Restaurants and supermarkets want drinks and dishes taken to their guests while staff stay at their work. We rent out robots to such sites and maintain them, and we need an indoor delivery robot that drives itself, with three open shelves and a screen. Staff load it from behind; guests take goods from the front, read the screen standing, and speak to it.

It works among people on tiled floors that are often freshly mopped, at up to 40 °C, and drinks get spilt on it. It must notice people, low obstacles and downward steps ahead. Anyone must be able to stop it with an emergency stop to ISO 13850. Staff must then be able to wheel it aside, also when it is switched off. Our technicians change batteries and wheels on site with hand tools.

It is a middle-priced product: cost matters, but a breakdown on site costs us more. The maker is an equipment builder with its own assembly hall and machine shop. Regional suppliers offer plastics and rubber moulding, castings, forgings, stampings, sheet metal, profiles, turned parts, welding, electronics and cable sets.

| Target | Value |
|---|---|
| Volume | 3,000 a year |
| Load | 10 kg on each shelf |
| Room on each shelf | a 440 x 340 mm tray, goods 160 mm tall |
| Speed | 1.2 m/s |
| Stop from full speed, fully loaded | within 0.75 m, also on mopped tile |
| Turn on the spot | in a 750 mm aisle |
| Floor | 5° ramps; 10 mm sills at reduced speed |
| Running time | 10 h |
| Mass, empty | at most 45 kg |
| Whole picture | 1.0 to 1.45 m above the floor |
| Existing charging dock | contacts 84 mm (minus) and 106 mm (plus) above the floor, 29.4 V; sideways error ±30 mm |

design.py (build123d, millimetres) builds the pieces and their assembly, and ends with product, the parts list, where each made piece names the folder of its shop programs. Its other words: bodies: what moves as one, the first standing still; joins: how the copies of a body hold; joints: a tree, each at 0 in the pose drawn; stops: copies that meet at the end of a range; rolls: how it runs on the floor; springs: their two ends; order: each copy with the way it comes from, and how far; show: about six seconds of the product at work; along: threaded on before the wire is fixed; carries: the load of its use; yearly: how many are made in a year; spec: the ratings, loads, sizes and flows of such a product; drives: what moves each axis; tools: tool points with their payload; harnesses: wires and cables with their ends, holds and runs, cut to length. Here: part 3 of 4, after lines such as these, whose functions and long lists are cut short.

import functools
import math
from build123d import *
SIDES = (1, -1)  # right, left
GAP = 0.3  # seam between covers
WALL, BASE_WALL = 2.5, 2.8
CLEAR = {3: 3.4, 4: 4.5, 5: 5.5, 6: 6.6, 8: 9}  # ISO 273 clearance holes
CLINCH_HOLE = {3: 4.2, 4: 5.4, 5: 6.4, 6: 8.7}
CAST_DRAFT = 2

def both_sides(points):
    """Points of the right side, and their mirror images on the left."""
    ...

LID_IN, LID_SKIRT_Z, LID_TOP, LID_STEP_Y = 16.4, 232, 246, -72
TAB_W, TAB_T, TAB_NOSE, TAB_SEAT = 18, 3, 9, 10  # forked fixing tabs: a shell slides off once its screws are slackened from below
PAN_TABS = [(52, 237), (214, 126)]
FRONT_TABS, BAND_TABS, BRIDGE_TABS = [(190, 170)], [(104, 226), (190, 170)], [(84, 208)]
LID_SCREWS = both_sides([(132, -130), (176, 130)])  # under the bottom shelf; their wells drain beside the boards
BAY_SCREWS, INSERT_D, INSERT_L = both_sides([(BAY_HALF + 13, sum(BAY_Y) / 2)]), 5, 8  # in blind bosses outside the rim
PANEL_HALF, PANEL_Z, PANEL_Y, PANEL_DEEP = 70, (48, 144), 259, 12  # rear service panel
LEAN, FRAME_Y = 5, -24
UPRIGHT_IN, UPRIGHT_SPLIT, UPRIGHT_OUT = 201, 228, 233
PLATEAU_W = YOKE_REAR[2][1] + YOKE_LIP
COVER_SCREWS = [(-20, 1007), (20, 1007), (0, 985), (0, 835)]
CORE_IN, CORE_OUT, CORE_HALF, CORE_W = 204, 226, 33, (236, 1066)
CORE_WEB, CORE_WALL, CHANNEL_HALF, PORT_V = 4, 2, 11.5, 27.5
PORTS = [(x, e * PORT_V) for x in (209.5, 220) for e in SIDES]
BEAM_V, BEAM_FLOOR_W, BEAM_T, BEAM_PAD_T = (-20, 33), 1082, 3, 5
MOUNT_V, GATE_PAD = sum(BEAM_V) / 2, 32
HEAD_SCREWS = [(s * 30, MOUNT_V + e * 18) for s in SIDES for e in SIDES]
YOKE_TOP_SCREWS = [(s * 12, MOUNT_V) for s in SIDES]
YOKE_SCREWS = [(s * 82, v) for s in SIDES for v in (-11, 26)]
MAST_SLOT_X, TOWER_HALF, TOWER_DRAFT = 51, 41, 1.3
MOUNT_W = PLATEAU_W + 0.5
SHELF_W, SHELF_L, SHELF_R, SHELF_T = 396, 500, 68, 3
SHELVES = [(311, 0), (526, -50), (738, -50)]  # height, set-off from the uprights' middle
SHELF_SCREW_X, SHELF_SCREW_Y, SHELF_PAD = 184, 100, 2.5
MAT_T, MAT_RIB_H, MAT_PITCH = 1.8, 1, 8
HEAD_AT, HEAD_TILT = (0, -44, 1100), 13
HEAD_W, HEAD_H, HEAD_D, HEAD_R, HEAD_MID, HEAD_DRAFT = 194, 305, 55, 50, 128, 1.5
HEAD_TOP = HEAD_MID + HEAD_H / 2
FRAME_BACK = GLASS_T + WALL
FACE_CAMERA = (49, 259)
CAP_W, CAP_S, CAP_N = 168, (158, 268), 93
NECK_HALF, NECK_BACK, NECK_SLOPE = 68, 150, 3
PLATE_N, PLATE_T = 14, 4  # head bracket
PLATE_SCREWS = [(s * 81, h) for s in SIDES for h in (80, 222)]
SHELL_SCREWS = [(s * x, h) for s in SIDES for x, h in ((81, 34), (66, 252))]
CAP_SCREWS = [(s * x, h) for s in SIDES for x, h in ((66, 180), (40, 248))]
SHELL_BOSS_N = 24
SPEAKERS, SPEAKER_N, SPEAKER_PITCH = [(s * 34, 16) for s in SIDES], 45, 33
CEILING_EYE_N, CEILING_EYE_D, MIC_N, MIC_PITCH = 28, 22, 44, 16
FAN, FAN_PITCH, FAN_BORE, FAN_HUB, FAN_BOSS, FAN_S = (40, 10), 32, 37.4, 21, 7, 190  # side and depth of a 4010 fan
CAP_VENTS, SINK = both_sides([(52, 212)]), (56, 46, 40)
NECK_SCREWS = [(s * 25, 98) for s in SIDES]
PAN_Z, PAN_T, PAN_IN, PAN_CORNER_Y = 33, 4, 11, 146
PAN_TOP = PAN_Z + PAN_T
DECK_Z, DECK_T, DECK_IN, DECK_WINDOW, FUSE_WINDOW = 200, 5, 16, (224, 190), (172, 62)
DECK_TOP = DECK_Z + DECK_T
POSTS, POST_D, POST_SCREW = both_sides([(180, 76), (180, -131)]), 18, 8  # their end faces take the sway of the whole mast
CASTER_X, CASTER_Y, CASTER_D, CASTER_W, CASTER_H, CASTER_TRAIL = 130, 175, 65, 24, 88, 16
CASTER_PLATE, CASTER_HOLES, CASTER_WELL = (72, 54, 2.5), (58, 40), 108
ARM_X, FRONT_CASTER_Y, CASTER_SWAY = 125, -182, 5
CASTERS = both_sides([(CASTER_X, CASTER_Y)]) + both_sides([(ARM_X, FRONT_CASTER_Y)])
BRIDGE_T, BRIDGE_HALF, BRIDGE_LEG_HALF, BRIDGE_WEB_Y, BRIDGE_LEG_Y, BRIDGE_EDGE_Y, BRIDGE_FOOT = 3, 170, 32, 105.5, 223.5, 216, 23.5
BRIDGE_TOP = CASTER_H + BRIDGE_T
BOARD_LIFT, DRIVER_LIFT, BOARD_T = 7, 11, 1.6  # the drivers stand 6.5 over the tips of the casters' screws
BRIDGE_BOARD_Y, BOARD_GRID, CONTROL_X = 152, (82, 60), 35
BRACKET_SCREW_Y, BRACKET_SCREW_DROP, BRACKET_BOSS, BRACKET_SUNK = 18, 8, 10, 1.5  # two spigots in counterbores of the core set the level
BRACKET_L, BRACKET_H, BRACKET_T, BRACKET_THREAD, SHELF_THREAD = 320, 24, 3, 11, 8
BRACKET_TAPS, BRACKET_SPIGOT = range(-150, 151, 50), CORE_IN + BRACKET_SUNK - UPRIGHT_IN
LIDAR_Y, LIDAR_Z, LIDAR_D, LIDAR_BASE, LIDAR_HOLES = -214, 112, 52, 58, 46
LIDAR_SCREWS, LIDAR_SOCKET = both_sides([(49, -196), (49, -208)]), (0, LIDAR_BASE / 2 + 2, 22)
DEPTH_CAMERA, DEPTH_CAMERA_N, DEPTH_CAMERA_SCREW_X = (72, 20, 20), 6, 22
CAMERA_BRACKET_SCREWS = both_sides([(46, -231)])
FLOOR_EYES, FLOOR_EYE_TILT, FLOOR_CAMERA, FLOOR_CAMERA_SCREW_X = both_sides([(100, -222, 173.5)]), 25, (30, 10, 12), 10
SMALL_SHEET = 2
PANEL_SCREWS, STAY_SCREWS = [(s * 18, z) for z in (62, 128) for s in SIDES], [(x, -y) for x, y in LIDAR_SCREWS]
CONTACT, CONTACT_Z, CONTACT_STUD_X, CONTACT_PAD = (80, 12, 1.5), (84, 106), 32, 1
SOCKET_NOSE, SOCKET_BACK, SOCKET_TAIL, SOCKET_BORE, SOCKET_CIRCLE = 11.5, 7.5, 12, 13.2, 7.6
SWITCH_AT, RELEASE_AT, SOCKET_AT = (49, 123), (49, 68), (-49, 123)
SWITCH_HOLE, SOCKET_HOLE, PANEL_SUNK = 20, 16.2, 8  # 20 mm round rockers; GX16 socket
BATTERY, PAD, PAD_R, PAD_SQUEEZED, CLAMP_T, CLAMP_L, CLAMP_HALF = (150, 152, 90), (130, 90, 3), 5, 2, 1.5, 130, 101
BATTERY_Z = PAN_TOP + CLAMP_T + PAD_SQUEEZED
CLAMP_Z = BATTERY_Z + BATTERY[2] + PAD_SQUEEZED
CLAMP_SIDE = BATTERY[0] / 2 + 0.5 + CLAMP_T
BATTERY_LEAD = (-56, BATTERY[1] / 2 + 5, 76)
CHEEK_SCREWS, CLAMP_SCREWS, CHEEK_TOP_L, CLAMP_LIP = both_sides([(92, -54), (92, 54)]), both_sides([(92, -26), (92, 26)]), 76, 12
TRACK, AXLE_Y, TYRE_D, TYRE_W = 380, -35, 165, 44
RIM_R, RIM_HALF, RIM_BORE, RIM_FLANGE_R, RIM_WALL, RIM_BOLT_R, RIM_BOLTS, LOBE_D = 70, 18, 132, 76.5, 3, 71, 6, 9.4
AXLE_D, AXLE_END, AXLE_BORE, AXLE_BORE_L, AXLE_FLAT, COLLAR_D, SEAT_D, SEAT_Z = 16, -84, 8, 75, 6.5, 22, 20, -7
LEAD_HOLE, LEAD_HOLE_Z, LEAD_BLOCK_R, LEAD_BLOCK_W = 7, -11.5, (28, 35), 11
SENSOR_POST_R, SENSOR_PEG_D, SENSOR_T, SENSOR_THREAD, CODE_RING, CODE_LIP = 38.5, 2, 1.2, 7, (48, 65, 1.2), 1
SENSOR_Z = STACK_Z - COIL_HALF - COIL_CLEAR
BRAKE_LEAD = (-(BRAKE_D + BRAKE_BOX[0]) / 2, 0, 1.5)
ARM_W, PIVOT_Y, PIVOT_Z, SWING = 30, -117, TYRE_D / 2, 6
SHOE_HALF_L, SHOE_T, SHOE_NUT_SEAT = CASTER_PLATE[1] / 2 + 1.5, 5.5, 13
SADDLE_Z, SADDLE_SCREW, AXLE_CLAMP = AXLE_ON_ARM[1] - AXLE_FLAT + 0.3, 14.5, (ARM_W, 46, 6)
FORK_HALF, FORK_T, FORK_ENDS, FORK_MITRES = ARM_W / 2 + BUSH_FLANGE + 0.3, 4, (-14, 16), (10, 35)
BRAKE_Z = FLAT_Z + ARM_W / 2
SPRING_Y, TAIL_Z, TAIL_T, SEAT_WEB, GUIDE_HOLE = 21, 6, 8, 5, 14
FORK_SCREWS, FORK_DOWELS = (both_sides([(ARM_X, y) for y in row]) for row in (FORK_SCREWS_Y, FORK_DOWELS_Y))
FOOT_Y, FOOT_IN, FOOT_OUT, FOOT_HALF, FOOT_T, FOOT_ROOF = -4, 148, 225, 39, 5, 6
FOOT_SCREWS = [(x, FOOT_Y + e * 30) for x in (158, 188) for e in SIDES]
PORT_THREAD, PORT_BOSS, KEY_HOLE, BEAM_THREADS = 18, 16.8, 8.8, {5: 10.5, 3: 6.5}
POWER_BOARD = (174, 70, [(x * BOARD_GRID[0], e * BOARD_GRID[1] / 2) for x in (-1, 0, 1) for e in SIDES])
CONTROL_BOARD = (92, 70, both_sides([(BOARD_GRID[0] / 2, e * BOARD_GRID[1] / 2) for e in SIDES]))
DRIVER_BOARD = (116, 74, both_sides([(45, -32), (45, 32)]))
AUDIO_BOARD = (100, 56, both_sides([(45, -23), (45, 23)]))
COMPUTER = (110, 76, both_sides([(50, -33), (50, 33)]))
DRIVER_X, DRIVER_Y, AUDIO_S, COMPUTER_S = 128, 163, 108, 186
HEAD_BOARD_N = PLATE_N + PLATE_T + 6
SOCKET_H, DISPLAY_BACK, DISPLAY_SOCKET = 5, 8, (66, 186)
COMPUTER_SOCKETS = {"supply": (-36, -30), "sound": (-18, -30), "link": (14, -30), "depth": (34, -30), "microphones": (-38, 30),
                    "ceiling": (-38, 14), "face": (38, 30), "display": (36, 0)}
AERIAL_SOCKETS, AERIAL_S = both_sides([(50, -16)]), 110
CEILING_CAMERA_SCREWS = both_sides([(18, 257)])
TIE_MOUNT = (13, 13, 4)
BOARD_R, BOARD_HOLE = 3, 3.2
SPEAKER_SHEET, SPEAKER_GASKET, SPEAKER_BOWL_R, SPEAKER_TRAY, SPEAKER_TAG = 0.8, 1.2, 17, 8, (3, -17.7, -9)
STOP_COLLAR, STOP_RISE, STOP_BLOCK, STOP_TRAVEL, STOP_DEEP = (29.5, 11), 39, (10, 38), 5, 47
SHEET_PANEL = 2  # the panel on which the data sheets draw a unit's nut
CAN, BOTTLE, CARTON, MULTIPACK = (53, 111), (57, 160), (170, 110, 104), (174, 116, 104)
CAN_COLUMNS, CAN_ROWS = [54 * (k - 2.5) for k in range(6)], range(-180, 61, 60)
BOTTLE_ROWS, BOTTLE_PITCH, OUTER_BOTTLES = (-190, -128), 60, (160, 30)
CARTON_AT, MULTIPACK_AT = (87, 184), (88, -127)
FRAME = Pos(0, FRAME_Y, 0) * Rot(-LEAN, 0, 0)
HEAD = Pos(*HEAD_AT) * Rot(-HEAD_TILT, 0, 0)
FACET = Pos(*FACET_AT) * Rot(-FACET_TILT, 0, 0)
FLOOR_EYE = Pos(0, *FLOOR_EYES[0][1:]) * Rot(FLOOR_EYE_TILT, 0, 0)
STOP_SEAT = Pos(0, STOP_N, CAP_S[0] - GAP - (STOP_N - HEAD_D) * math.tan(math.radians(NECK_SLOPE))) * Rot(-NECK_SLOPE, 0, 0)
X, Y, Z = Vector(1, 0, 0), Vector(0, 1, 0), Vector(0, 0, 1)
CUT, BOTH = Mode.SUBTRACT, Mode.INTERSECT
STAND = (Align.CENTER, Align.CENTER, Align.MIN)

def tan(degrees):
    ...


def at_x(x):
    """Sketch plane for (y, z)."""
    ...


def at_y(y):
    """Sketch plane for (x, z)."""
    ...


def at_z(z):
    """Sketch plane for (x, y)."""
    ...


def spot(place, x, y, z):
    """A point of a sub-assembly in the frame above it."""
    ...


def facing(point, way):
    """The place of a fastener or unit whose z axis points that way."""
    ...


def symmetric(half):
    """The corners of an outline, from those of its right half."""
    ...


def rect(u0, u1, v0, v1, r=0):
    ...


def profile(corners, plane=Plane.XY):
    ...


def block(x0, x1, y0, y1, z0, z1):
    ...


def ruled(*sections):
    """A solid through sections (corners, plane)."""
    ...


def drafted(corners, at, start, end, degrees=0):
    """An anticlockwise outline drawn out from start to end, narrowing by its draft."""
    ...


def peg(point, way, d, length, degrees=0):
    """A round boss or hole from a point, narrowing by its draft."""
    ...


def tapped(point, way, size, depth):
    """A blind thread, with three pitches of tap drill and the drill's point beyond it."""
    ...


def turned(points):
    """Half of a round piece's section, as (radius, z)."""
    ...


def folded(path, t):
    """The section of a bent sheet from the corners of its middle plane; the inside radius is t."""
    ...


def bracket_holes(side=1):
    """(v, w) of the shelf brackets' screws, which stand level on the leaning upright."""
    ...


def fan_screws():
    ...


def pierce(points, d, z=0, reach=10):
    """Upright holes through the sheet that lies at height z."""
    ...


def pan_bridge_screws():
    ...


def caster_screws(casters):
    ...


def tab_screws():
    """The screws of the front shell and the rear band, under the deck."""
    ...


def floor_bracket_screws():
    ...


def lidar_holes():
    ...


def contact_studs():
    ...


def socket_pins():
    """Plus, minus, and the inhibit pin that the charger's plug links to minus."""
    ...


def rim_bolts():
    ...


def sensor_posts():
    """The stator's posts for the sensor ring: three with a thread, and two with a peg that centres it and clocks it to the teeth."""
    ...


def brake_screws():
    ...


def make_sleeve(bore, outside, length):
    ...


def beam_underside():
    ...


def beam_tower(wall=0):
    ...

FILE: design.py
def make_crossmember(drilled=True):
    pad, floor, roof = CORE_W[1] + BEAM_PAD_T, BEAM_FLOOR_W + BEAM_T, PLATEAU_W - WALL
    plan = symmetric([(180, BEAM_V[0], 10), (UPRIGHT_IN, -CORE_HALF, 5), (CORE_OUT, -CORE_HALF, 3), (CORE_OUT, -CHANNEL_HALF, 2), (CORE_IN + 1, -CHANNEL_HALF, 4),
                      (CORE_IN + 1, CHANNEL_HALF, 4), (CORE_OUT, CHANNEL_HALF, 2), (CORE_OUT, BEAM_V[1] + 0.6, 3)])
    rib_top = symmetric([(CORE_OUT - 1, CORE_W[1] + 1), (CORE_OUT - 1.5, pad + 5), (178, floor + 22, 20)])
    with BuildPart() as beam:
        extrude(profile(beam_underside() + symmetric([(CORE_OUT, pad), (UPRIGHT_IN - 3, pad), (151, floor)]), at_y(0)), amount=40, both=True)
        add(drafted(plan, at_z, CORE_W[1], floor, CAST_DRAFT), mode=BOTH)
        ribs = drafted(beam_underside() + rib_top, at_y, -40, 40)
        for v in (-17, 17):
            add(ribs.intersect(drafted(rect(-240, 240, v - 2.3, v + 2.3), at_z, CORE_W[1], floor + 25, 1.5)))
        add(beam_tower())
        add(beam_tower(BEAM_T), mode=CUT)
        add([peg((x, v, roof), Z, 10, MOUNT_W - roof, 3) for x, v in HEAD_SCREWS])
        add([peg((x, v, roof - 1), -Z, 7.5, 11, 3) for x, v in YOKE_TOP_SCREWS])
        add([drafted(rect(x - 5, x + 5, v - 5.6, v + 5.6, 2), at_z, roof - 1, roof - 13, 3) for x, v in HEAD_SCREWS])
        add([peg((x, v, MOUNT_W), -Z, 3.7, BEAM_THREADS[5], 2.5) for x, v in HEAD_SCREWS], mode=CUT)
        add(block(-GATE_PAD, GATE_PAD, BEAM_V[1] - 2, BEAM_V[1] + 0.6, BEAM_FLOOR_W, floor - 0.5))
        add([peg((x, v, BEAM_FLOOR_W), Z, 3.3, BEAM_T, -5) for x, v in YOKE_SCREWS], mode=CUT)
        add([peg((x, v, CORE_W[1]), Z, CLEAR[6], BEAM_PAD_T, -4) for x, v in both_sides(PORTS)], mode=CUT)
        if drilled:
            add([tapped((x, v, MOUNT_W), -Z, 5, BEAM_THREADS[5]) for x, v in HEAD_SCREWS], mode=CUT)
            add([tapped((x, v, roof), -Z, 3, BEAM_THREADS[3]) for x, v in YOKE_TOP_SCREWS], mode=CUT)
    return beam.part


def make_shelf_bracket(drilled=True):
    """x = 0 lies on the upright's inner cover, z = 0 under the shelf."""
    row, half, spigot = SHELF_SCREW_X - UPRIGHT_IN, BRACKET_L / 2, BRACKET_SPIGOT
    plan = [(0, -32), (0, 32), (row + 8, 60), (row + 8, half, 6), (row - 8, half, 6), (row - 8, -half, 6), (row + 8, -half, 6), (row + 8, -60)]
    web = symmetric([(28, -BRACKET_H), (BRACKET_TAPS[-1], -9), (BRACKET_TAPS[-1], 0)])
    with BuildPart() as bracket:
        add(drafted(plan, at_z, 0, -BRACKET_T, 1.5))
        add(drafted(web, at_x, row - 5, row + 5).intersect(drafted(rect(row - 1.8, row + 1.8, -half, half), at_z, 0, -BRACKET_H, 1.5)))
        add(ruled((rect(-3.6, 0, -31, 31), at_z(0)), (rect(-2.7, 0, -26, 26), at_z(-BRACKET_H))))
        add(drafted(rect(row, -1, -1.8, 1.8), at_z, 0, 2 - BRACKET_H, CAST_DRAFT))
        add([peg((row, y, 0), -Z, 10.6, 14, CAST_DRAFT) for y in BRACKET_TAPS])
        for e in SIDES:
            y = e * BRACKET_SCREW_Y
            lug = [(y - 5.3, 0), (y - 4.7, -BRACKET_SCREW_DROP - 5, 4), (y + 4.7, -BRACKET_SCREW_DROP - 5, 4), (y + 5.3, 0)]
            add(drafted(lug, at_x, row, -1).intersect(drafted(rect(row + 6, 5, -half, half), at_z, 0, -BRACKET_H, CAST_DRAFT)))
            add(peg((spigot, y, -BRACKET_SCREW_DROP), -X, BRACKET_BOSS - 0.15, spigot + 0.5, -CAST_DRAFT))
            add(peg((spigot, y, -BRACKET_SCREW_DROP), -X, 3.7, BRACKET_THREAD + 1, 2.5), mode=CUT)
        add([peg((row, y, 0), -Z, 3.7, SHELF_THREAD + 1, 2.5) for y in BRACKET_TAPS], mode=CUT)
        if drilled:
            add([tapped((spigot, e * BRACKET_SCREW_Y, -BRACKET_SCREW_DROP), -X, 5, BRACKET_THREAD) for e in SIDES], mode=CUT)
            add([tapped((row, y, 0), -Z, 5, SHELF_THREAD) for y in BRACKET_TAPS], mode=CUT)
    return bracket.part


# ---------------------------------------------------------------- inside the head
def head_bracket_path():
    """Down behind the display, back along the yoke, and up inside the neck."""
    foot = spot(HEAD.inverse() * FRAME, 0, 0, MOUNT_W + PLATE_T / 2)
    front, back = PLATE_N + PLATE_T / 2, NECK_BACK - WALL - PLATE_T / 2
    return [(front, CEILING_CAMERA_SCREWS[0][1] + 9), *[(n, foot.Z + (n - foot.Y) * tan(HEAD_TILT - LEAN)) for n in (front, back)], (back, NECK_SCREWS[0][1] + 9)]


def head_standoffs():
    return [(x, s + y) for s, board in ((AUDIO_S, AUDIO_BOARD), (COMPUTER_S, COMPUTER)) for x, y in board[2]]


def make_head_bracket():
    front_view = symmetric([(42, 40), (42, 73, 3), (88, 73, 5), (88, 230, 5), (27, 230, 5), (27, HEAD_TOP)])
    with BuildPart() as bracket:
        extrude(profile(folded(head_bracket_path(), PLATE_T), at_x(0)), amount=HEAD_W / 2, both=True)
        add(drafted(front_view, at_y, 0, PLATE_N + 2 * PLATE_T).fuse(block(-42, 42, PLATE_N + PLATE_T + 1, NECK_BACK, 0, HEAD_MID)), mode=BOTH)
        with BuildSketch(at_y(PLATE_N)):
            with Locations(*PLATE_SCREWS):
                Circle(CLEAR[3] / 2)
            with Locations(*head_standoffs(), *CEILING_CAMERA_SCREWS):
                Circle(CLINCH_HOLE[3] / 2)
            with Locations(DISPLAY_SOCKET):
                RectangleRounded(16, 32, 5)
        extrude(amount=-PLATE_T, mode=CUT)
        add([peg((x, v, MOUNT_W - 1), Z, CLEAR[5], 5).moved(HEAD.inverse() * FRAME) for x, v in HEAD_SCREWS], mode=CUT)
        add([peg((x, NECK_BACK, s), -Y, CLINCH_HOLE[4], 8) for x, s in NECK_SCREWS], mode=CUT)
    return bracket.part


def make_board(sizes):
    length, width, holes = sizes
    with BuildPart() as board:
        with BuildSketch():
            RectangleRounded(length, width, BOARD_R)
            with Locations(*holes):
                Circle(BOARD_HOLE / 2, mode=CUT)
        extrude(amount=BOARD_T)
    return board.part


def make_power_board():
    return make_board(POWER_BOARD)


def make_control_board():
    return make_board(CONTROL_BOARD)


def make_driver_board():
    return make_board(DRIVER_BOARD)


def make_audio_board():
    return make_board(AUDIO_BOARD)


def make_computer():
    """Drawn in the head's frame, the board's underside on n = 0."""
    with BuildPart() as computer:
        add(make_board(COMPUTER).rotate(Axis.X, -90))
        add([block(x - 6, x + 6, BOARD_T, BOARD_T + SOCKET_H, s - 2.6, s + 2.6) for name, (x, s) in COMPUTER_SOCKETS.items() if name != "display"])
        x, s = COMPUTER_SOCKETS["display"]
        add(block(x - 2.5, x + 2.5, BOARD_T, BOARD_T + SOCKET_H, s - 10, s + 10))
        add([peg((x, BOARD_T, s), Y, 2, 1.2) for x, s in AERIAL_SOCKETS])
    return computer.part


def make_computer_sink():
    width, length, high = SINK
    with BuildPart() as sink:
        add(block(-width / 2, width / 2, BOARD_T, BOARD_T + 4, -length / 2, length / 2))
        with BuildSketch(at_y(BOARD_T)):
            with GridLocations(4, 0, width // 4, 1):
                Rectangle(1.2, length)
        extrude(amount=-high)
    return sink.part


def make_fan_frame():
    """The air leaves past the struts on z = 0."""
    with BuildPart() as frame:
        with BuildSketch():
            RectangleRounded(FAN[0], FAN[0], 3.4)
            Circle(FAN_BORE / 2, mode=CUT)
        extrude(amount=FAN[1])
        with BuildSketch():
            Circle(FAN_HUB / 2)
            with PolarLocations((FAN_HUB + FAN_BORE) / 4, 3, 180):
                Rectangle((FAN_BORE - FAN_HUB) / 2 + 1, 3.8)
        extrude(amount=2)
        pierce(fan_screws(), 3.5)
    return frame.part


def make_fan_rotor():
    low, high = 2.4, FAN[1] - 0.5
    blade = ruled(*[([(-half, low + 0.4), (1 - half, low + 0.4), (half, high - 0.4), (half - 1, high - 0.4)], at_x(r))
                    for r, half in ((FAN_HUB / 2 - 1, 3), (FAN_BORE / 2, 6))])
    with BuildPart() as rotor:
        add(peg((0, 0, low), Z, FAN_HUB, high - low))
        with PolarLocations(0, 7):
            add(blade)
        add(peg((0, 0, 0), Z, FAN_BORE - 1.2, FAN[1]), mode=BOTH)
    return rotor.part


def speaker_screws():
    return both_sides([(SPEAKER_PITCH / 2, e * SPEAKER_PITCH / 2) for e in SIDES])


def make_speaker_frame():
    """The flange's back lies on z = 0, and the sound goes to +z."""
    t, r, floor = SPEAKER_SHEET, SPEAKER_BOWL_R, -SPEAKER_TRAY
    with BuildPart() as frame:
        revolve(turned([(0, floor), (r - 0.5, floor), (r + 0.9, 0), (r + 0.9, t), (r, t), (r - 1.4, floor + t), (0, floor + t)]), Axis.Z)
        with PolarLocations(r - 0.25, 4):  # windows behind the cone
            with Locations((0, 0, 0.48 * floor)):
                Box(12, 15.54, SPEAKER_TRAY / 2, mode=CUT)
        with BuildSketch():
            with BuildSketch(mode=Mode.PRIVATE) as rounds:
                Circle(20)
                with Locations(*speaker_screws()):
                    Circle(3.2)
            make_hull(rounds.sketch.edges())
            Circle(r, mode=CUT)
        extrude(amount=t)
        pierce(speaker_screws(), 3.2)
        add([peg((0, 0, floor), -Z, 10, 10), *[peg((0, 0, z), -Z, 28, 2) for z in (floor, floor - 8)]])  # pole and plates
    return frame.part


def make_speaker_magnet():
    with BuildPart() as magnet:
        revolve(turned(rect(7, 15, -SPEAKER_TRAY - 8, -SPEAKER_TRAY - 2)), Axis.Z)
        chamfer(magnet.edges().filter_by(GeomType.CIRCLE), 0.5)
    return magnet.part

def make_speaker_cone():
    r, coil, low, roll, skins = SPEAKER_BOWL_R, 5.6, 2.5 - SPEAKER_TRAY, 3.2, (SPEAKER_SHEET, SPEAKER_SHEET + 0.4)
    with BuildPart() as cone:
        with BuildSketch(Plane.XZ):  # edge, roll, cone and dust cap
            with BuildLine():
                for z in skins:
                    Line((r + 1.5, z), (r - 0.5, z))
                    ThreePointArc((r - 0.5, z), (r - 0.5 - roll / 2, z + 0.35 * roll), (r - 0.5 - roll, z))
                    Line((r - 0.5 - roll, z), (coil, low + z))
                    ThreePointArc((coil, low + z), (coil / 2, low + z + 0.26 * coil), (0, low + z + 0.35 * coil))
                Line(*[(r + 1.5, z) for z in skins])
                Line(*[(0, low + 0.35 * coil + z) for z in skins])
            make_face()
        revolve(axis=Axis.Z)
        with BuildSketch(at_z(SPEAKER_SHEET)):  # card gasket
            Circle(19.5)
            Circle(r + 0.5, mode=CUT)
        extrude(amount=SPEAKER_GASKET)
    return cone.part


def make_speaker_tags():
    x, y, z = SPEAKER_TAG
    with BuildPart() as tags:
        add(block(-5, 5, y + 3.6, y + 0.8, -SPEAKER_TRAY, z))
        add([block(s * x - 1.2, s * x + 1.2, y + 3.6, y, z, z - 0.5) for s in SIDES])
    return tags.part


def make_ceiling_camera():
    s, back = CEILING_CAMERA_SCREWS[0][1], PLATE_N + PLATE_T
    with BuildPart() as camera:
        add([block(-12, 12, back, 2 * CEILING_EYE_N - back, s - 9, s + 9), block(-24, 24, back, back + 3, s - 5, s + 5)])
        add(peg((0, CEILING_EYE_N, s), Z, 14, HEAD_TOP - 4.5 - s))
        add([peg((x, back, s), Y, CLEAR[3], 3) for x, _ in CEILING_CAMERA_SCREWS], mode=CUT)
    return camera.part


def make_face_camera():
    with BuildPart() as camera:
        add([block(-7, 7, 0, 5, -7, 7), peg((0, 0, 0), -Y, 7, WALL - GAP)])
    return camera.part


def make_microphones():
    with BuildPart() as bar:
        add(block(-45, 45, -3.5, 3.5, -6, 0))
        add([peg(((k - 2.5) * MIC_PITCH, 0, 0), -Z, 2, 2) for k in range(6)], mode=CUT)
    return bar.part


def make_aerial():
    with BuildPart() as aerial:
        Box(16, 44, 0.6, align=STAND)
    return aerial.part


def make_stop_body():
    r, high = STOP_COLLAR[0] / 2, STOP_COLLAR[1]
    floor = high - STOP_TRAVEL - 1
    with BuildPart() as body:
        revolve(turned([(0, -13), (11, -13), (11, 0), (r, 0), (r, high, 1.2), (9.2, high), (9.2, floor), (0, floor)]), Axis.Z)
    return body.part


def make_stop_button():
    stem = STOP_COLLAR[1] - 0.8
    with BuildPart() as button:
        revolve(turned([(0, stem), (9, stem), (9, 20), (15, 20, 1.5), (15, STOP_RISE, 9.5), (0, STOP_RISE)]), Axis.Z)
    return button.part


def make_stop_nut():
    with BuildPart() as nut:
        with BuildSketch(at_z(-SHEET_PANEL)):
            Circle(14.5)
            with PolarLocations(14.5, 12):
                Circle(1.45, mode=CUT)
            Circle(11, mode=CUT)
        extrude(amount=-6)
    return nut.part


def make_stop_contacts():
    (width, length), half = STOP_BLOCK, STOP_COLLAR[0] / 2
    with BuildPart() as contacts:
        add(drafted(rect(-half, half, -half, half, 2), at_z, -19, -13))
        add([block(s * 0.15, s * (width - 0.15), -length / 2, length / 2, -STOP_DEEP, -19) for s in SIDES])
        with GridLocations(width, length, 2, 2):  # the wires go in at the blocks' ends
            with Locations((0, 0, 8 - STOP_DEEP)):
                Box(4.5, 12, 4.5, mode=CUT)
        with GridLocations(width, length - 10, 2, 2):  # sunk terminal screws
            add(peg((0, 0, -STOP_DEEP), Z, 6.5, 3), mode=CUT)
            add(peg((0, 0, 1 - STOP_DEEP), Z, 5.5, 2.4))
            add(block(-2.75, 2.75, -0.5, 0.5, -STOP_DEEP, 1.8 - STOP_DEEP), mode=CUT)
    return contacts.part


def make_tie_mount():
    with BuildPart() as mount:
        Box(*TIE_MOUNT[:2], 1, align=STAND)
        Box(8, 8, TIE_MOUNT[2], align=STAND)
        add([block(-5, 5, -2, 2, 1, 2.8), block(-2, 2, -5, 5, 1, 2.8)], mode=CUT)
    return mount.part


# ---------------------------------------------------------------- goods
def make_can():
    r, high = CAN[0] / 2, CAN[1]
    with BuildPart() as can:
        revolve(turned([(0, 0), (r - 3, 0), (r, 5), (r, high - 8), (r - 2, high - 3), (r - 1.5, high), (r - 2.5, high), (r - 3.5, high - 3), (0, high - 3)]), Axis.Z)
        with BuildSketch(at_z(high - 3)):  # pull tab
            with Locations((0, 7)):
                SlotOverall(24, 13, rotation=90)
            with Locations((0, 12)):
                Circle(4, mode=CUT)
        extrude(amount=1)
    return can.part


def make_bottle():
    r, high = BOTTLE[0] / 2, BOTTLE[1]
    with BuildPart() as bottle:
        revolve(turned([(0, 0), (r, 0, 5), (r, high - 72, 90), (14, high - 20), (16, high - 20), (16, high, 2), (0, high)]), Axis.Z)
    return bottle.part


def make_carton():
    with BuildPart() as carton:
        Box(*CARTON, align=STAND)
    return carton.part


def make_multipack():
    with BuildPart() as pack:
        Box(*MULTIPACK, align=STAND)
        with GridLocations(BOTTLE[0] + 0.5, BOTTLE[0] + 0.5, 3, 2):
            add(make_bottle())
    return pack.part


# ---------------------------------------------------------------- standard fasteners
HEADS = {"ISO4762": {4: (7, 4, 3), 5: (8.5, 5, 4), 6: (10, 6, 5)},
         "ISO7380": {3: (5.7, 1.65, 2), 4: (7.6, 2.2, 2.5), 5: (9.5, 2.75, 3), 6: (10.5, 3.3, 4), 8: (14, 4.4, 5)},
         "ISO10642": {3: (6.72, 0, 2), 5: (11.2, 0, 3)}, "TAPPING": {2.9: (5.5, 2.4, 2)}}  # head diameter, height, key
NUTS = {3: (5.5, 2.4), 6: (10, 5.2)}  # ISO 4032: flats, height
CLINCH_BODY = {3: (6.3, 1.5), 4: (7.9, 2), 5: (8.7, 2), 6: (11, 4)}


def make_screw(standard, d, length):
    head, high, key = HEADS[standard][d]
    point = [(0.3, -length), (d / 2, 0.8 * d - length)] if standard == "TAPPING" else [(0.4 * d, -length), (d / 2, 0.1 * d - length)]
    crown = {"ISO4762": [(d / 2, 0), (head / 2, 0), (head / 2, 0.9 * high), (0.45 * head, high)], "ISO10642": [(d / 2, (d - head) / 2), (head / 2, 0)]}
    dome = [(d / 2, 0), (head / 2, 0), (head / 2, 0.25 * high), (0.3 * head, high, high)]
    with BuildPart() as screw:
        revolve(turned([(0, -length), *point, *crown.get(standard, dome), (0, high)]), Axis.Z)
        with BuildSketch(at_z(high)):
            RegularPolygon(key / 2, 6, major_radius=False)
        extrude(amount=-0.4 * d, mode=CUT)
    return screw.part


def make_nut(d, flats, high):
    with BuildPart() as nut:
        with BuildSketch():
            RegularPolygon(flats / 2, 6, major_radius=False)
            Circle(d / 2, mode=CUT)
        extrude(amount=high)
    return nut.part


def make_clinch_nut(d):
    body, high = CLINCH_BODY[d]
    with BuildPart() as nut:
        revolve(turned([(d / 2, -0.9), (CLINCH_HOLE[d] / 2, -0.9), (CLINCH_HOLE[d] / 2, 0), (body / 2, 0), (body / 2, high), (d / 2, high)]), Axis.Z)
    return nut.part


@functools.cache
def make_fastener(name):
    """A standard part from its catalogue name."""
    standard, size = name.split()
    d, *length = map(float, size.lstrip("M").split("x"))
    if standard in HEADS:
        return make_screw(standard, d, *length)
    if standard == "STUD":
        with BuildPart() as stud:
            Cylinder(d / 2, *length, align=STAND)
        return stud.part
    if standard == "INSERT":
        with BuildPart() as insert:
            revolve(turned(rect(d / 2, INSERT_D / 2, -length[0], 0)), Axis.Z)
        return insert.part
    if standard == "STANDOFF":
        return make_sleeve(d, CLINCH_HOLE[d], *length)
    return make_clinch_nut(d) if standard == "CLINCH" else make_nut(d, *NUTS[d])


# ---------------------------------------------------------------- places
WHEELS = [Pos(s * TRACK / 2, AXLE_Y, TYRE_D / 2) * Rot(0, 0, 90 - 90 * s) * Rot(0, 90, 0) for s in SIDES]
BRAKES = [at * Pos(0, 0, BRAKE_Z) for at in WHEELS]
ARMS = [Pos(s * ARM_X, PIVOT_Y, PIVOT_Z) for s in SIDES]
PINS = [facing((s * (ARM_X - FORK_HALF - FORK_T), PIVOT_Y, PIVOT_Z), s * X) for s in SIDES]
GUIDES = [Pos(s * ARM_X, SPRING_Y, 0) for s in SIDES]
SHELF_AT = [Pos(0, FRAME_Y + (z - SHELF_PAD - BRACKET_SCREW_DROP) * tan(LEAN) + set_off, z) for z, set_off in SHELVES]
BRACKETS = [at * Pos(s * UPRIGHT_IN, -set_off, -SHELF_PAD) * Rot(0, 0, 90 - 90 * s) for s in SIDES for at, (_, set_off) in zip(SHELF_AT, SHELVES)]
POWER_AT = Pos(0, BRIDGE_BOARD_Y, BRIDGE_TOP + BOARD_LIFT)
CONTROL_AT = Pos(CONTROL_X, -BRIDGE_BOARD_Y, BRIDGE_TOP + BOARD_LIFT)
DRIVER_AT = [Pos(s * DRIVER_X, DRIVER_Y, BRIDGE_TOP + DRIVER_LIFT) * Rot(0, 0, -90) for s in SIDES]
AUDIO_AT = HEAD * facing((0, HEAD_BOARD_N, AUDIO_S), Y)
COMPUTER_AT = HEAD * Pos(0, HEAD_BOARD_N, COMPUTER_S)
STOP_AT = HEAD * STOP_SEAT
FAN_AT = HEAD * facing((0, CAP_N - WALL - FAN_BOSS - FAN[1], FAN_S), Y)
FLOOR_BRACKETS = [Pos(x, 0, 0) for x, *_ in FLOOR_EYES]
SWITCH_PLACE, RELEASE_PLACE = (facing((x, PANEL_Y - PANEL_SUNK, z), Y) for x, z in (SWITCH_AT, RELEASE_AT))
SOCKET_PLACE = facing((SOCKET_AT[0], PANEL_Y - PANEL_SUNK - WALL, SOCKET_AT[1]), Y)
SPEAKER_AT = [HEAD * facing((x, SPEAKER_N - SPEAKER_GASKET - SPEAKER_SHEET, s), Y) for x, s in SPEAKERS]
MICROPHONES_AT = HEAD * Pos(0, MIC_N, HEAD_TOP - WALL - MIC_N * tan(HEAD_DRAFT)) * Rot(-HEAD_DRAFT, 0, 0)
AERIAL_AT = [HEAD * Pos(s * (HEAD_W / 2 - WALL - 36 * tan(HEAD_DRAFT)), 36, AERIAL_S) * Rot(0, 0, s * HEAD_DRAFT) * facing((0, 0, 0), -s * X) for s in SIDES]
CAMERA_BACK = DEPTH_CAMERA_N + DEPTH_CAMERA[1]


def level(points, z, way=Z, on=Pos()):
    """Places of upright fasteners at points (x, y)."""
    return [on * facing((x, y, z), way) for x, y in points]


def lying(points, y, way=Y, on=Pos()):
    """Places of fore-and-aft fasteners at points (x, z)."""
    return [on * facing((x, y, z), way) for x, z in points]


def across(points, x, way):
    """Places of fasteners through both uprights at points (v, w); way 1 has the head outward."""
    return [FRAME * facing((s * x, v, w), s * way * X) for s in SIDES for v, w in points]


def on_shelf(k, points):
    return level(points, SHELF_T + MAT_T + MAT_RIB_H, on=SHELF_AT[k - 1])


def cans(columns):
    return [(x, y) for x in columns for y in CAN_ROWS]


def bottles(side):
    return [(side * BOTTLE_PITCH * column, y) for column in (0.5, 1.5) for y in BOTTLE_ROWS]


GOODS = {  # shelf, places
    "Red can": (3, cans(CAN_COLUMNS[:3])), "Black can": (3, cans(CAN_COLUMNS[3:4])), "Green can": (3, cans(CAN_COLUMNS[4:])), "Carton": (3, both_sides([CARTON_AT])),
    "Red bottle": (2, bottles(-1)), "Green bottle": (2, bottles(1)),
    "Brown bottle": (2, both_sides([(OUTER_BOTTLES[0], y + OUTER_BOTTLES[1]) for y in BOTTLE_ROWS])),
    "Multipack": (1, both_sides([MULTIPACK_AT])),
}
SKIRT_SCREWS = [(x, e * y) for e in (-1, 1) for x, y in both_sides(PAN_TABS)]
# The screws of wheels, brakes, suspension, casters, posts and uprights go in with thread locker.
FASTENERS = {
    "Skirt nut": ("CLINCH M4", level(SKIRT_SCREWS, PAN_TOP)),
    "Bridge nut": ("CLINCH M6", level(pan_bridge_screws(), PAN_Z, -Z)),
    "Cheek nut": ("CLINCH M5", level(CHEEK_SCREWS, PAN_Z, -Z)),
    "Clamp nut": ("CLINCH M5", level(CLAMP_SCREWS, CLAMP_Z - CLAMP_T, -Z)),
    "Caster nut": ("CLINCH M6", level(caster_screws(CASTERS[:2]), BRIDGE_TOP)),
    "Fork nut": ("CLINCH M6", level(FORK_SCREWS, PAN_Z, -Z)),
    "Lidar nut": ("CLINCH M4", level(LIDAR_SCREWS, CASTER_H, -Z)),
    "Rear nut": ("CLINCH M4", level(both_sides(BRIDGE_TABS), BRIDGE_TOP)),
    "Stay nut": ("CLINCH M4", level(STAY_SCREWS, CASTER_H, -Z)),
    "Panel nut": ("CLINCH M4", lying(PANEL_SCREWS, BRIDGE_LEG_Y - BRIDGE_T / 2, -Y)),
    "Deck nut": ("CLINCH M4", level(LID_SCREWS + CAMERA_BRACKET_SCREWS, DECK_Z, -Z)),
    "Tab nut": ("CLINCH M4", level(tab_screws() + floor_bracket_screws(), DECK_TOP)),
    "Hatch insert": (f"INSERT M4x{INSERT_L}", level(BAY_SCREWS, LID_TOP)),
    "Foot nut": ("CLINCH M6", level(both_sides(FOOT_SCREWS), DECK_Z, -Z)),
    "Neck nut": ("CLINCH M4", lying(NECK_SCREWS, NECK_BACK - WALL - PLATE_T, -Y, HEAD)),
    "Ceiling camera nut": ("CLINCH M3", lying(CEILING_CAMERA_SCREWS, PLATE_N, -Y, HEAD)),
    "Power standoff": ("STANDOFF M3x10", level(POWER_BOARD[2], -BOARD_LIFT - BRIDGE_T, on=POWER_AT)),
    "Control standoff": ("STANDOFF M3x10", level(CONTROL_BOARD[2], -BOARD_LIFT - BRIDGE_T, on=CONTROL_AT)),
    "Driver standoff": ("STANDOFF M3x14", [p for at in DRIVER_AT for p in level(DRIVER_BOARD[2], -DRIVER_LIFT - BRIDGE_T, on=at)]),
    "Head standoff": ("STANDOFF M3x10", lying(head_standoffs(), PLATE_N, on=HEAD)),
    "Contact stud": ("STUD M3x12", lying(contact_studs(), PANEL_Y + CONTACT_PAD + CONTACT[2], -Y)),
    "Contact nut": ("ISO4032 M3", lying(contact_studs(), PANEL_Y - WALL, -Y)),
    "Terminal nut": ("ISO4032 M3", lying(contact_studs()[2:], PANEL_Y - WALL - 3.2, -Y)),
    "Shoe nut": ("ISO4032 M6", level(caster_screws(CASTERS[2:]), CASTER_H + SHOE_T)),
    "Caster screw": ("ISO7380 M6x10", level(caster_screws(CASTERS[:2]), CASTER_H - CASTER_PLATE[2], -Z)),
    "Shoe screw": ("ISO7380 M6x16", level(caster_screws(CASTERS[2:]), CASTER_H - CASTER_PLATE[2], -Z)),
    "Fork screw": ("ISO7380 M6x12", level(FORK_SCREWS, PAN_TOP + FORK_T)),
    "Bridge screw": ("ISO4762 M6x12", level(pan_bridge_screws(), PAN_TOP + BRIDGE_T)),
    "Post screw": (f"ISO7380 M{POST_SCREW}x16", level(POSTS, PAN_Z, -Z)),
    "Deck screw": (f"ISO7380 M{POST_SCREW}x16", level(POSTS, DECK_TOP)),
    "Spring post screw": ("ISO7380 M8x12", level(both_sides([(ARM_X, SPRING_Y)]), PAN_Z, -Z)),
    "Wheel screw": ("ISO7380 M4x12", [p for at in WHEELS for p in level(rim_bolts(), -RIM_HALF - RIM_WALL, -Z, at)]),
    "Axle screw": ("ISO4762 M5x16", level(both_sides([(ARM_X, AXLE_Y + e * SADDLE_SCREW) for e in SIDES]), TYRE_D / 2 - AXLE_FLAT - AXLE_CLAMP[2], -Z)),
    "Brake screw": ("ISO4762 M4x35", [p for at in BRAKES for p in level(brake_screws(), -ARM_W, -Z, at)]),
    "Sensor screw": ("ISO7380 M3x6", [p for at in WHEELS for p in level(sensor_posts()[0], SENSOR_Z - SENSOR_T, -Z, at)]),
    "Cheek screw": ("ISO7380 M5x10", level(CHEEK_SCREWS, PAN_TOP + 2 * CLAMP_T)),
    "Clamp screw": ("ISO7380 M5x8", level(CLAMP_SCREWS, CLAMP_Z + CLAMP_T)),
    "Board screw": ("ISO7380 M3x6", [p for at, board in zip((POWER_AT, CONTROL_AT, *DRIVER_AT), (POWER_BOARD, CONTROL_BOARD, DRIVER_BOARD, DRIVER_BOARD))
                                     for p in level(board[2], BOARD_T, on=at)]),
    "Lidar screw": ("ISO7380 M3x6", level(lidar_holes(), LIDAR_Z - SMALL_SHEET, -Z)),
    "Lidar bracket screw": ("ISO7380 M4x8", level(LIDAR_SCREWS, BRIDGE_TOP + SMALL_SHEET)),
    "Depth camera screw": ("ISO7380 M3x6", lying(both_sides([(DEPTH_CAMERA_SCREW_X, 0)]), CAMERA_BACK + SMALL_SHEET, on=FACET)),
    "Camera bracket screw": ("ISO7380 M4x10", level(CAMERA_BRACKET_SCREWS, DECK_TOP + SMALL_SHEET)),
    "Floor camera screw": ("ISO7380 M3x6", [p for at in FLOOR_BRACKETS
                                            for p in lying(both_sides([(FLOOR_CAMERA_SCREW_X, 0)]), FLOOR_CAMERA[1] + SMALL_SHEET, on=at * FLOOR_EYE)]),
    "Floor bracket screw": ("ISO7380 M4x10", level(floor_bracket_screws(), DECK_Z - SMALL_SHEET, -Z)),
    "Panel screw": ("ISO7380 M4x8", lying(PANEL_SCREWS, BRIDGE_LEG_Y + BRIDGE_T / 2 + WALL)),
    "Skirt screw": ("ISO7380 M4x10", level(SKIRT_SCREWS, PAN_Z - TAB_T, -Z)),
    "Rear screw": ("ISO7380 M4x8", level(both_sides(BRIDGE_TABS), CASTER_H - TAB_T, -Z)),
    "Stay screw": ("ISO7380 M4x8", level(STAY_SCREWS, BRIDGE_TOP + BRIDGE_T)),
    "Tab screw": ("ISO7380 M4x10", level(tab_screws(), DECK_Z - TAB_T, -Z)),
    "Hatch screw": ("ISO7380 M4x10", level(BAY_SCREWS, LID_TOP + WALL)),
    "Top cover screw": ("ISO7380 M4x10", level(LID_SCREWS, DECK_TOP + WALL)),
    "Foot screw": ("ISO4762 M6x16", level(both_sides(FOOT_SCREWS), DECK_TOP + FOOT_T)),
    "Lower core screw": ("ISO4762 M6x20", level(both_sides(PORTS), CORE_W[0] - FOOT_ROOF, -Z, FRAME)),
    "Upper core screw": ("ISO4762 M6x20", level(both_sides(PORTS), CORE_W[1] + BEAM_PAD_T, on=FRAME)),
    "Inner cover screw": ("ISO10642 M3x8", across(COVER_SCREWS, UPRIGHT_IN, -1)),
    "Bracket screw": ("ISO4762 M5x12", across(bracket_holes(), CORE_IN + CORE_WEB, 1)),
    "Shelf screw": ("ISO10642 M5x12", [p for at in SHELF_AT for p in level(both_sides([(SHELF_SCREW_X, e * SHELF_SCREW_Y) for e in SIDES]), SHELF_T, on=at)]),
    "Yoke screw": ("TAPPING 2.9x13", level(YOKE_SCREWS, BEAM_FLOOR_W + BEAM_T, on=FRAME)),
    "Yoke top screw": ("ISO10642 M3x8", level(YOKE_TOP_SCREWS, PLATEAU_W, on=FRAME)),
    "Head screw": ("ISO4762 M5x12", level(HEAD_SCREWS, MOUNT_W + PLATE_T, on=FRAME)),
    "Plate screw": ("TAPPING 2.9x13", lying(PLATE_SCREWS, PLATE_N + PLATE_T, on=HEAD)),
    "Head board screw": ("ISO7380 M3x6", lying(head_standoffs(), HEAD_BOARD_N + BOARD_T, on=HEAD)),
    "Ceiling camera screw": ("ISO7380 M3x10", lying(CEILING_CAMERA_SCREWS, PLATE_N + PLATE_T + 3, on=HEAD)),
    "Speaker screw": ("TAPPING 2.9x9.5", [p for at in SPEAKER_AT for p in level(speaker_screws(), 0, -Z, at)]),
    "Shell screw": ("TAPPING 2.9x9.5", lying(SHELL_SCREWS, SHELL_BOSS_N + WALL, on=HEAD)),
    "Fan screw": ("TAPPING 2.9x16", level(fan_screws(), 0, -Z, FAN_AT)),
    "Cap screw": ("TAPPING 2.9x9.5", lying(CAP_SCREWS, HEAD_D + WALL, on=HEAD)),
    "Neck screw": ("ISO7380 M4x10", lying(NECK_SCREWS, NECK_BACK, on=HEAD)),
}


def fitted(name):
    standard, places = FASTENERS[name]
    return placed(make_fastener(standard), places)


def placed(piece, places, offset=Pos()):
    return [at * offset * piece for at in places]


# ---------------------------------------------------------------- wiring
UP_W, BACK_N, UP_S, FACET_N = FRAME.z_axis.direction, HEAD.y_axis.direction, HEAD.z_axis.direction, FACET.y_axis.direction
STOP_UP, FLOOR_EYE_N = STOP_AT.z_axis.direction, FLOOR_EYE.y_axis.direction
HANDS = ((1, "right", X), (2, "left", -X))
DECK_TIE_Y, TOWER_TIE_H = DECK_WINDOW[1] / 2 + 16, 45
MAST_TIES = {"low": 300, "middle": 670, "high": 1025}
TIE_MOUNTS = {  # the copy it sticks on, its place, the way the bundle runs
    **{f"{side} {name}": (f"Battery cheek-{k}", facing((out.X * CLAMP_SIDE, y, z), out), Y)
       for k, side, out in HANDS for name, y, z in (("motor", 54, 88), ("brake", 38, 100), ("front link", -52, 112), ("rear link", 52, 112))},
    **{f"{where} cheek": ("Battery cheek-1", facing((CLAMP_SIDE, y, 62), X), -Y) for where, y in (("rear", 36), ("front", -36))},
    **{f"{where} bus": ("Caster bridge-1", facing((x, BRIDGE_WEB_Y - BRIDGE_T / 2, 76), -Y), -X) for where, x in (("middle", 0), ("left", -55))},
    **{f"{side} deck": ("Deck-1", facing((out.X * 134, FOOT_Y, DECK_TOP), Z), out) for _, side, out in HANDS},
    **{f"{side} floor": ("Deck-1", facing((out.X * 85, -165, DECK_Z), -Z), Y) for _, side, out in HANDS},
    **{name: ("Deck-1", facing((x, e * DECK_TIE_Y, DECK_Z), -Z), -e * Y) for name, x, e in (("riser", 88, 1), ("uplink", -84, -1))},
    "camera": ("Deck-1", facing((-84, -DECK_TIE_Y, DECK_TOP), Z), Y),
    **{f"{side} {where}": (f"Upright core {side}-1", FRAME * facing((out.X * (CORE_IN + CORE_WEB), 0, w), out), UP_W)
       for _, side, out in HANDS for where, w in MAST_TIES.items()},
    **{f"{side} yoke": ("Crossmember-1", FRAME * facing((out.X * 125, 0, BEAM_FLOOR_W + BEAM_T), Z), -out) for _, side, out in HANDS},
    **{f"{side} tower": ("Crossmember-1", FRAME * Pos(out.X * TOWER_HALF, MOUNT_V, BEAM_FLOOR_W) * Rot(0, -out.X * TOWER_DRAFT,
        0) * facing((0, 0, TOWER_TIE_H), out), UP_W) for _, side, out in HANDS},
}


def mount(name):
    return f"Tie mount-{list(TIE_MOUNTS).index(name) + 1}"


def ties(d, *names, **more):
    """Cable ties round a bundle of this diameter."""
    return {name: {"tie": mount(name), "at": list(spot(TIE_MOUNTS[name][1], 0, 0, TIE_MOUNT[2] + d / 2)), "along": list(TIE_MOUNTS[name][2]), **more}
            for name in names}


def led(place, *points):
    return [list(spot(place, *p)) for p in points]


def header(board, ref, **more):
    return {"board": board, "ref": ref, **more}


def terminal(copy, by, place, at, **more):
    """A wire's end, with its point and its directions in the coordinates of that place."""
    ways = {key: list(spot(place, *way) - place.position) for key, way in more.items() if isinstance(way, Vector)}
    return {"on": copy, "by": by, "at": list(spot(place, *at)), **more, **ways}


def computer_port(name, by, row=X, **more):
    x, s = COMPUTER_SOCKETS[name]
    return terminal("Computer-1", by, COMPUTER_AT, (x, BOARD_T + SOCKET_H, s), out=Y, row=row, **more)


def pin_to_pin(a, b, size, amps, colours, first=(1, 1)):
    """Wires between like-numbered pins; colours: by net, in the order of the pins."""
    return [[net, f"{a}.{first[0] + k}", f"{b}.{first[1] + k}", f"{size} {colour}", amps] for k, (net, colour) in enumerate(colours.items())]


def jumper(name, after, a, b, way, size, amps, colours, cover="twisted", **more):
    """A harness with two ends; way: the free lengths, guiding points and holds between them."""
    return {"name": name, "after": after, "ends": {"a": a, "b": b}, "runs": [{"via": ["a", *way, "b"], "cover": cover}],
            "wires": pin_to_pin("a", "b", size, amps, colours), **more}


def usb_cable(a, b, powered=True):
    cores = [[net, str(pin), str(pin), colour, 0.5 if powered else 0.1] for pin, (net, colour) in enumerate(USB_WIRES.items(), 1) if powered or net != "+5V"]
    return {"kind": f"{len(cores)}x0.14 screened USB cable", "d": 3.2, "from": a, "to": b, "cores": cores}


def motor_harness(k, side, out):
    """The leads of the stator and of the sensor ring go together through the hollow axle, and in a bow for the rocker's travel to the driver."""
    hub, driver, tie, s = WHEELS[k - 1], f"Driver board-{k}", f"{side} motor", out.X
    threaded = {"after": IN_BASE, "fitted_in_place": True}
    return {"name": f"Motor {side}", "after": f"Lead grommet-{k}",
            "ends": {**{end: terminal(f"{piece}-{k}", "lead", hub, (LEAD_BLOCK_R[0], e * LEAD_BLOCK_W / 2, LEAD_HOLE_Z), out=-X)
                        for end, piece, e in (("stator", "Stator", -1), ("ring", "Sensor ring", 1))},
                     "phases": header(driver, "J2", out=list(-Y), **threaded), "sensors": header(driver, "J3", **threaded)},
            "holds": {"meet": {"at": list(spot(hub, COLLAR_D / 2 + 1, 0, LEAD_HOLE_Z)), "along": list(-hub.x_axis.direction)},
                      "seal": {"by": f"Lead grommet-{k}", "at": list(spot(hub, 0, 0, AXLE_END + 2)), "along": list(-out)}, **ties(5.4, tie, after=IN_BASE)},
            "runs": [["stator", 18, "meet"], ["ring", 18, "meet"],
                     {"via": ["meet", 80, *led(hub, (5, 0, LEAD_HOLE_Z), (0, 0, LEAD_HOLE_Z - 6)), "seal", 112, [s * 84, AXLE_Y + 24, 86], tie], "cover": "braid"},
                     [tie, (90, 55)[k - 1], "phases"], [tie, (100, 125)[k - 1], *led(DRIVER_AT[k - 1], (66, -18, 26)), "sensors"]],
            "wires": pin_to_pin("phases", "stator", "AWG16 PTFE", 7, {"U": "yellow", "V": "green", "W": "blue"})
            + pin_to_pin("sensors", "ring", "AWG28 PTFE", 0.1, SENSOR_WIRES)}


def to_driver(name, k, board, ref, way, d, size, amps, colours):
    """A lead from header J2 or J3 of a board to the right or left driver."""
    keyed = "interchangeable: both carry the same"
    return jumper(f"{name} {HANDS[k - 1][1]}", IN_BASE, header(board, f"J{k + 1}", keyed=keyed), header(f"Driver board-{k}", ref, keyed=keyed),
                  way, size, amps, colours, holds=ties(d, *[hold for hold in way if isinstance(hold, str)]))


def mast_run(side, s):
    """Through the foot's tunnel, up the core's channel, along the crossmember and up its tower."""
    low, middle, high = MAST_TIES.values()
    return [f"{side} deck", 150, [s * 180, FOOT_Y, 215], *led(FRAME, (s * 214, 0, 245)), f"{side} low",
            middle - low, f"{side} middle", high - middle, f"{side} high",
            135, *led(FRAME, (s * 211, 0, 1068), (s * 185, 0, 1084)), f"{side} yoke", 100, f"{side} tower"]


def mast_ties(side, d):
    return ties(d, *[f"{side} {where}" for where in ("deck", *MAST_TIES)]) | ties(d, f"{side} yoke", f"{side} tower", after="Upper core screw-1")


USB_WIRES = {"+5V": "red", "USBDM": "white", "USBDP": "green", "GND": "black"}
SENSOR_WIRES = {"+5V": "red", "GND": "black", "HALL1": "yellow", "HALL2": "green", "HALL3": "blue", "ENCA": "white", "ENCB": "grey"}
IN_BASE, IN_HEAD, HEAD_ON = "Board screw-1", "Plate screw-1", "Head screw-1"

# Rails:   VBAT 25.2 V from the battery (AWG12), fused 20 A; the rocker switch (1 A) pulls in the main relay K1.
#          VBUS1 and VBUS2 25.2 V, through the stop relay K2 and a soft-start transistor each, fused 10 A, to the drivers (Motor bus, AWG16 pairs).
#          Braking current returns to the battery through a diode, whatever the relays do; each driver also has a surge clamp.
#          VLOG 25.2 V, fused 3 A, feeds the converters: +12V 3 A for the head (Head power, Fan), +5V 3 A for the base (Controller supply).
#          Charge 29.4 V from the dock contacts or the socket, through ideal diodes, fused 7.5 A (Charge).
# Motors:  each hub motor, its Hall sensors and its encoder on a Driver board (Motor), ordered over CAN by the Control board (Drive link).
#          The drivers brake electrically, at no more than 1.2 m/s2, less the pull of a slope; on slopes the speed is 0.6 m/s.
# Brakes:  a spring-applied brake on each wheel, lifted by relay K3 of the Power board (Brake). The two hold 85 N; loaded, 5 degrees pull with 59 N.
#          The red rocker lifts them from the battery, fused 2 A, so that a stopped or switched-off robot can be wheeled away (Switches).
# Stop:    the coils of K2 and K3 lie between the button's two contacts, fused 2 A (Stop button, Head power). Either contact drops both at once,
#          with no timer or program: the motors coast, and the brakes stop the loaded robot at 1.2 m/s2, gently enough for the goods.
#          K3 holds itself in, so letting the button go starts nothing; the Control board reads both contacts, and gives the start from the screen.
#          The charger's plug (its third pin or its volts) and the red rocker open the same chain: it can't drive off on the cable or without brakes.
# Sensors: lidar and both floor cameras on the Control board, which brakes by itself for a drop or a low obstacle (Lidar, Floor camera);
#          depth camera and Control board on the computer's USB (Head data);
#          face camera, ceiling camera, microphones, display and aerials on the computer; speakers and fan on the Audio board.
HARNESSES = [
    *[motor_harness(*hand) for hand in HANDS],
    *[jumper(f"Brake {side}", IN_BASE, terminal(f"Brake-{k}", "lead", BRAKES[k - 1], BRAKE_LEAD, out=-Z),
             header("Power board-1", f"J{k + 7}", keyed="interchangeable: both carry the same"),
             [112, [out.X * 108, AXLE_Y + 10, 114], f"{side} brake", (150, 145)[k - 1], [out.X * 88, 90, 104], [out.X * 88, 125, 128]], "AWG22 silicone", 0.9,
             {"BRAKE": "red", "GND": "black"}, holds=ties(3.4, f"{side} brake")) for k, side, out in HANDS],
    jumper("Battery", "Panel screw-1", terminal("Battery-1", "lead", Pos(0, 0, BATTERY_Z), BATTERY_LEAD, out=Y), header("Power board-1", "J1"),
           [130, [-60, 104, 135], [-69, 130, 165]], "AWG12 silicone", 17, {"GND": "black", "BAT": "red"}, "braid"),
    *[to_driver("Motor bus", k, "Power board-1", "J1", way, 6, "AWG16 silicone", 7, {"GND": "black", f"VBUS{k}>VBUS": "red"})
      for k, way in ((1, [95, [83, 160, 152]]), (2, [150, [56, 128, 146], [40, 100, 100], "middle bus", 56, "left bus", 165, [-84, 99, 95], [-125, 125, 143]]))],
    *[to_driver("Drive link", k, "Control board-1", "J4",
                [(90, 150)[k - 1], f"{side} front link", 105, f"{side} rear link", (150, 170)[k - 1], *led(DRIVER_AT[k - 1], (20, -8, 38))],
                3.4, "AWG26", 0.2, {"+5V>KEEP": "red", "GND": "black", "CANH": "yellow", "CANL": "green"}) for k, side, _ in HANDS],
    jumper("Controller supply", IN_BASE, header("Power board-1", "J7"), header("Control board-1", "J1"),
           [135, [70, 108, 122], [82, 85, 80], "rear cheek", 73, "front cheek", 145, [82, -85, 80], [74, -120, 124]], "AWG24", 1,
           {"+5V": "red", "GND": "black", "STOP": "yellow", "VSENSE": "white", "DOCKED": "blue", "ARMED": "orange", "LOCKED": "grey", "DRIVE": "green"},
           "braid", holds=ties(5.4, "rear cheek", "front cheek")),
    jumper("Lidar", "Lidar bracket screw-1", header("Control board-1", "J4"), terminal("Lidar-1", "JST GH 4", Pos(0, LIDAR_Y, LIDAR_Z), LIDAR_SOCKET, out=Y, row=X),
           [50], "AWG26", 0.4, {"+5V": "red", "GND": "black", "LIDARRX": "white", "LIDARTX": "green"}),
    *[jumper(f"Floor camera {side}", "Deck screw-1",
             terminal(f"Floor camera-{k}", "JST GH 4", FLOOR_BRACKETS[k - 1] * FLOOR_EYE, (0, FLOOR_CAMERA[1] + SMALL_SHEET, 0), out=Y, row=X),
             header("Control board-1", f"J{k + 5}", keyed="by the length of its lead"), [55, f"{side} floor", (120, 150)[k - 1]], "AWG26", 0.2,
             {"+5V": "red", "GND": "black", f"SCL{k}": "yellow", f"SDA{k}": "blue"}, holds=ties(3.4, f"{side} floor")) for k, side, _ in HANDS],

    {"name": "Switches", "after": "Socket nut-1",
     "ends": {"board": header("Power board-1", "J5", after="Panel screw-1"),
              **{end: terminal(f"{end.title()} switch-1", "spade 4.8", place, (0, 0, -22), out=-Z, row=Y, pitch=7)
                 for end, place in (("main", SWITCH_PLACE), ("release", RELEASE_PLACE))}},
     "runs": [{"via": ["board", 70, [45, 195, 135], "main"], "cover": "twisted"},
              # the release's pair is always live: it is sleeved, and bows round the edge of the caster bridge
              {"via": ["board", 150, [68, 205, 122], [68, 228, 100], [68, 226, 76], [64, 200, 68], "release"], "cover": "sleeve"}],
     "wires": pin_to_pin("board", "main", "AWG22", 0.1, {"KEY": "red", "COIL1": "orange"})
     + pin_to_pin("board", "release", "AWG22", 1.7, {"STANDBY": "brown", "FREE": "violet"}, (3, 1))},
    {"name": "Charge", "after": "Socket nut-1",
     "ends": {"board": header("Power board-1", "J4", after="Panel screw-1"),
              "socket": terminal("Socket pins-1", "solder", SOCKET_PLACE, (0, 0, -SOCKET_TAIL), out=-Z, row=X,
                                 pins={str(pin): list(spot(SOCKET_PLACE, x, y, -SOCKET_TAIL)) for pin, (x, y) in enumerate(socket_pins(), 1)}),
              **{pole: terminal(f"Contact stud-{k}", "ring M3", Pos(), (-CONTACT_STUD_X, PANEL_Y - WALL - 2.4, z), out=-(X + Z).normalized(), row=-Y)
                 for k, pole, z in zip((3, 4), ("minus", "plus"), CONTACT_Z)}},
     "holds": {"fork": {"at": [-60, 205, 138], "along": list(Y)}},
     "runs": [["board", 45, "fork"], ["fork", 42, "socket"], ["fork", 85, [-56, 240, 92], "plus"], ["fork", 105, [-56, 240, 72], "minus"]],
     "wires": [["DOCK", "board.1", "plus.1", "AWG18 silicone red", 6], ["GND", "board.2", "minus.1", "AWG18 silicone black", 6],
               *pin_to_pin("board", "socket", "AWG18 silicone", 6, {"CHARGER": "orange", "GND": "black"}, (3, 1)),
               ["INHIBIT", "board.5", "socket.3", "AWG22 silicone grey", 0.1]]},
    {"name": "Head power", "after": "Foot screw-1", "ends": {"base": header("Power board-1", "J6"), "head": header("Audio board-1", "J1", after=HEAD_ON)},
     "holds": ties(5.4, "riser") | mast_ties("right", 5.4),
     "runs": [{"via": ["base", 100, "riser", 150, [88, 30, 203], [104, 0, 213], *mast_run("right", 1), 130, *led(HEAD, (46, 108, 95), (40, 80, AUDIO_S)), "head"],
               "cover": "braid"}],
     "wires": [[net, f"base.{pin}", f"head.{pin}", wire, amps] for pin, (net, wire, amps) in enumerate((
         ("+12V", "AWG20 yellow", 2.5), ("STOPB", "AWG22 white", 0.1), ("LOOP", "AWG22 red", 0.3), ("GND", "AWG20 black", 1.5),
         ("STOPA", "AWG22 orange", 0.3), ("GND", "AWG22 black", 1)), 1)]},
    {"name": "Head data", "after": "Foot screw-5",
     "ends": {"controller": header("Control board-1", "J5"), "eye": terminal("Depth camera-1", "lead", FACET, (0, CAMERA_BACK + 6, 0), out=Y),
              "link": computer_port("link", "JST GH 5", after=HEAD_ON), "depth": computer_port("depth", "JST GH 4", after=HEAD_ON)},
     "holds": {**mast_ties("left", 6.4), **ties(3.2, "camera", "uplink"),
               "neck": {"at": list(spot(HEAD, -10, 80, 128)), "along": list((X + UP_S - BACK_N).normalized())}},
     "runs": [["controller", 150, "uplink", 145, [-92, -22, 208], "left deck"], ["eye", 140, "camera", 140, [-94, -35, 215], "left deck"],
              [*mast_run("left", -1), 105, *led(FRAME, (-MAST_SLOT_X, MOUNT_V, PLATEAU_W)), "neck"], ["neck", 65, "link"], ["neck", 80, "depth"]],
     "cables": [usb_cable("controller", "link", powered=False), usb_cable("eye", "depth")]},
    jumper("Computer supply", IN_HEAD, header("Audio board-1", "J2"), computer_port("supply", "JST XH 2"), [55], "AWG22", 1.5, {"+12V": "yellow", "GND": "black"}),
    jumper("Sound", IN_HEAD, header("Audio board-1", "J4"), computer_port("sound", "JST GH 3"), [50],
           "AWG28", 0.1, {"LINEL": "white", "GND": "black", "LINER": "red"}),
    jumper("Face camera", IN_HEAD, terminal("Face camera-1", "lead", HEAD, (FACE_CAMERA[0], FRAME_BACK + 5, FACE_CAMERA[1]), out=Y),
           computer_port("face", "JST SH 4", keyed="any USB port will do"), [65, *led(HEAD, (48, 34, 240))], "AWG28", 0.2, USB_WIRES),
    jumper("Ceiling camera", IN_HEAD, terminal("Ceiling camera-1", "lead", HEAD, (-6, CEILING_EYE_N + 5, CEILING_CAMERA_SCREWS[0][1] - 9), out=-Z),
           computer_port("ceiling", "JST SH 4", keyed="any USB port will do"), [75, *led(HEAD, (-34, 46, 216))], "AWG28", 0.3, USB_WIRES),
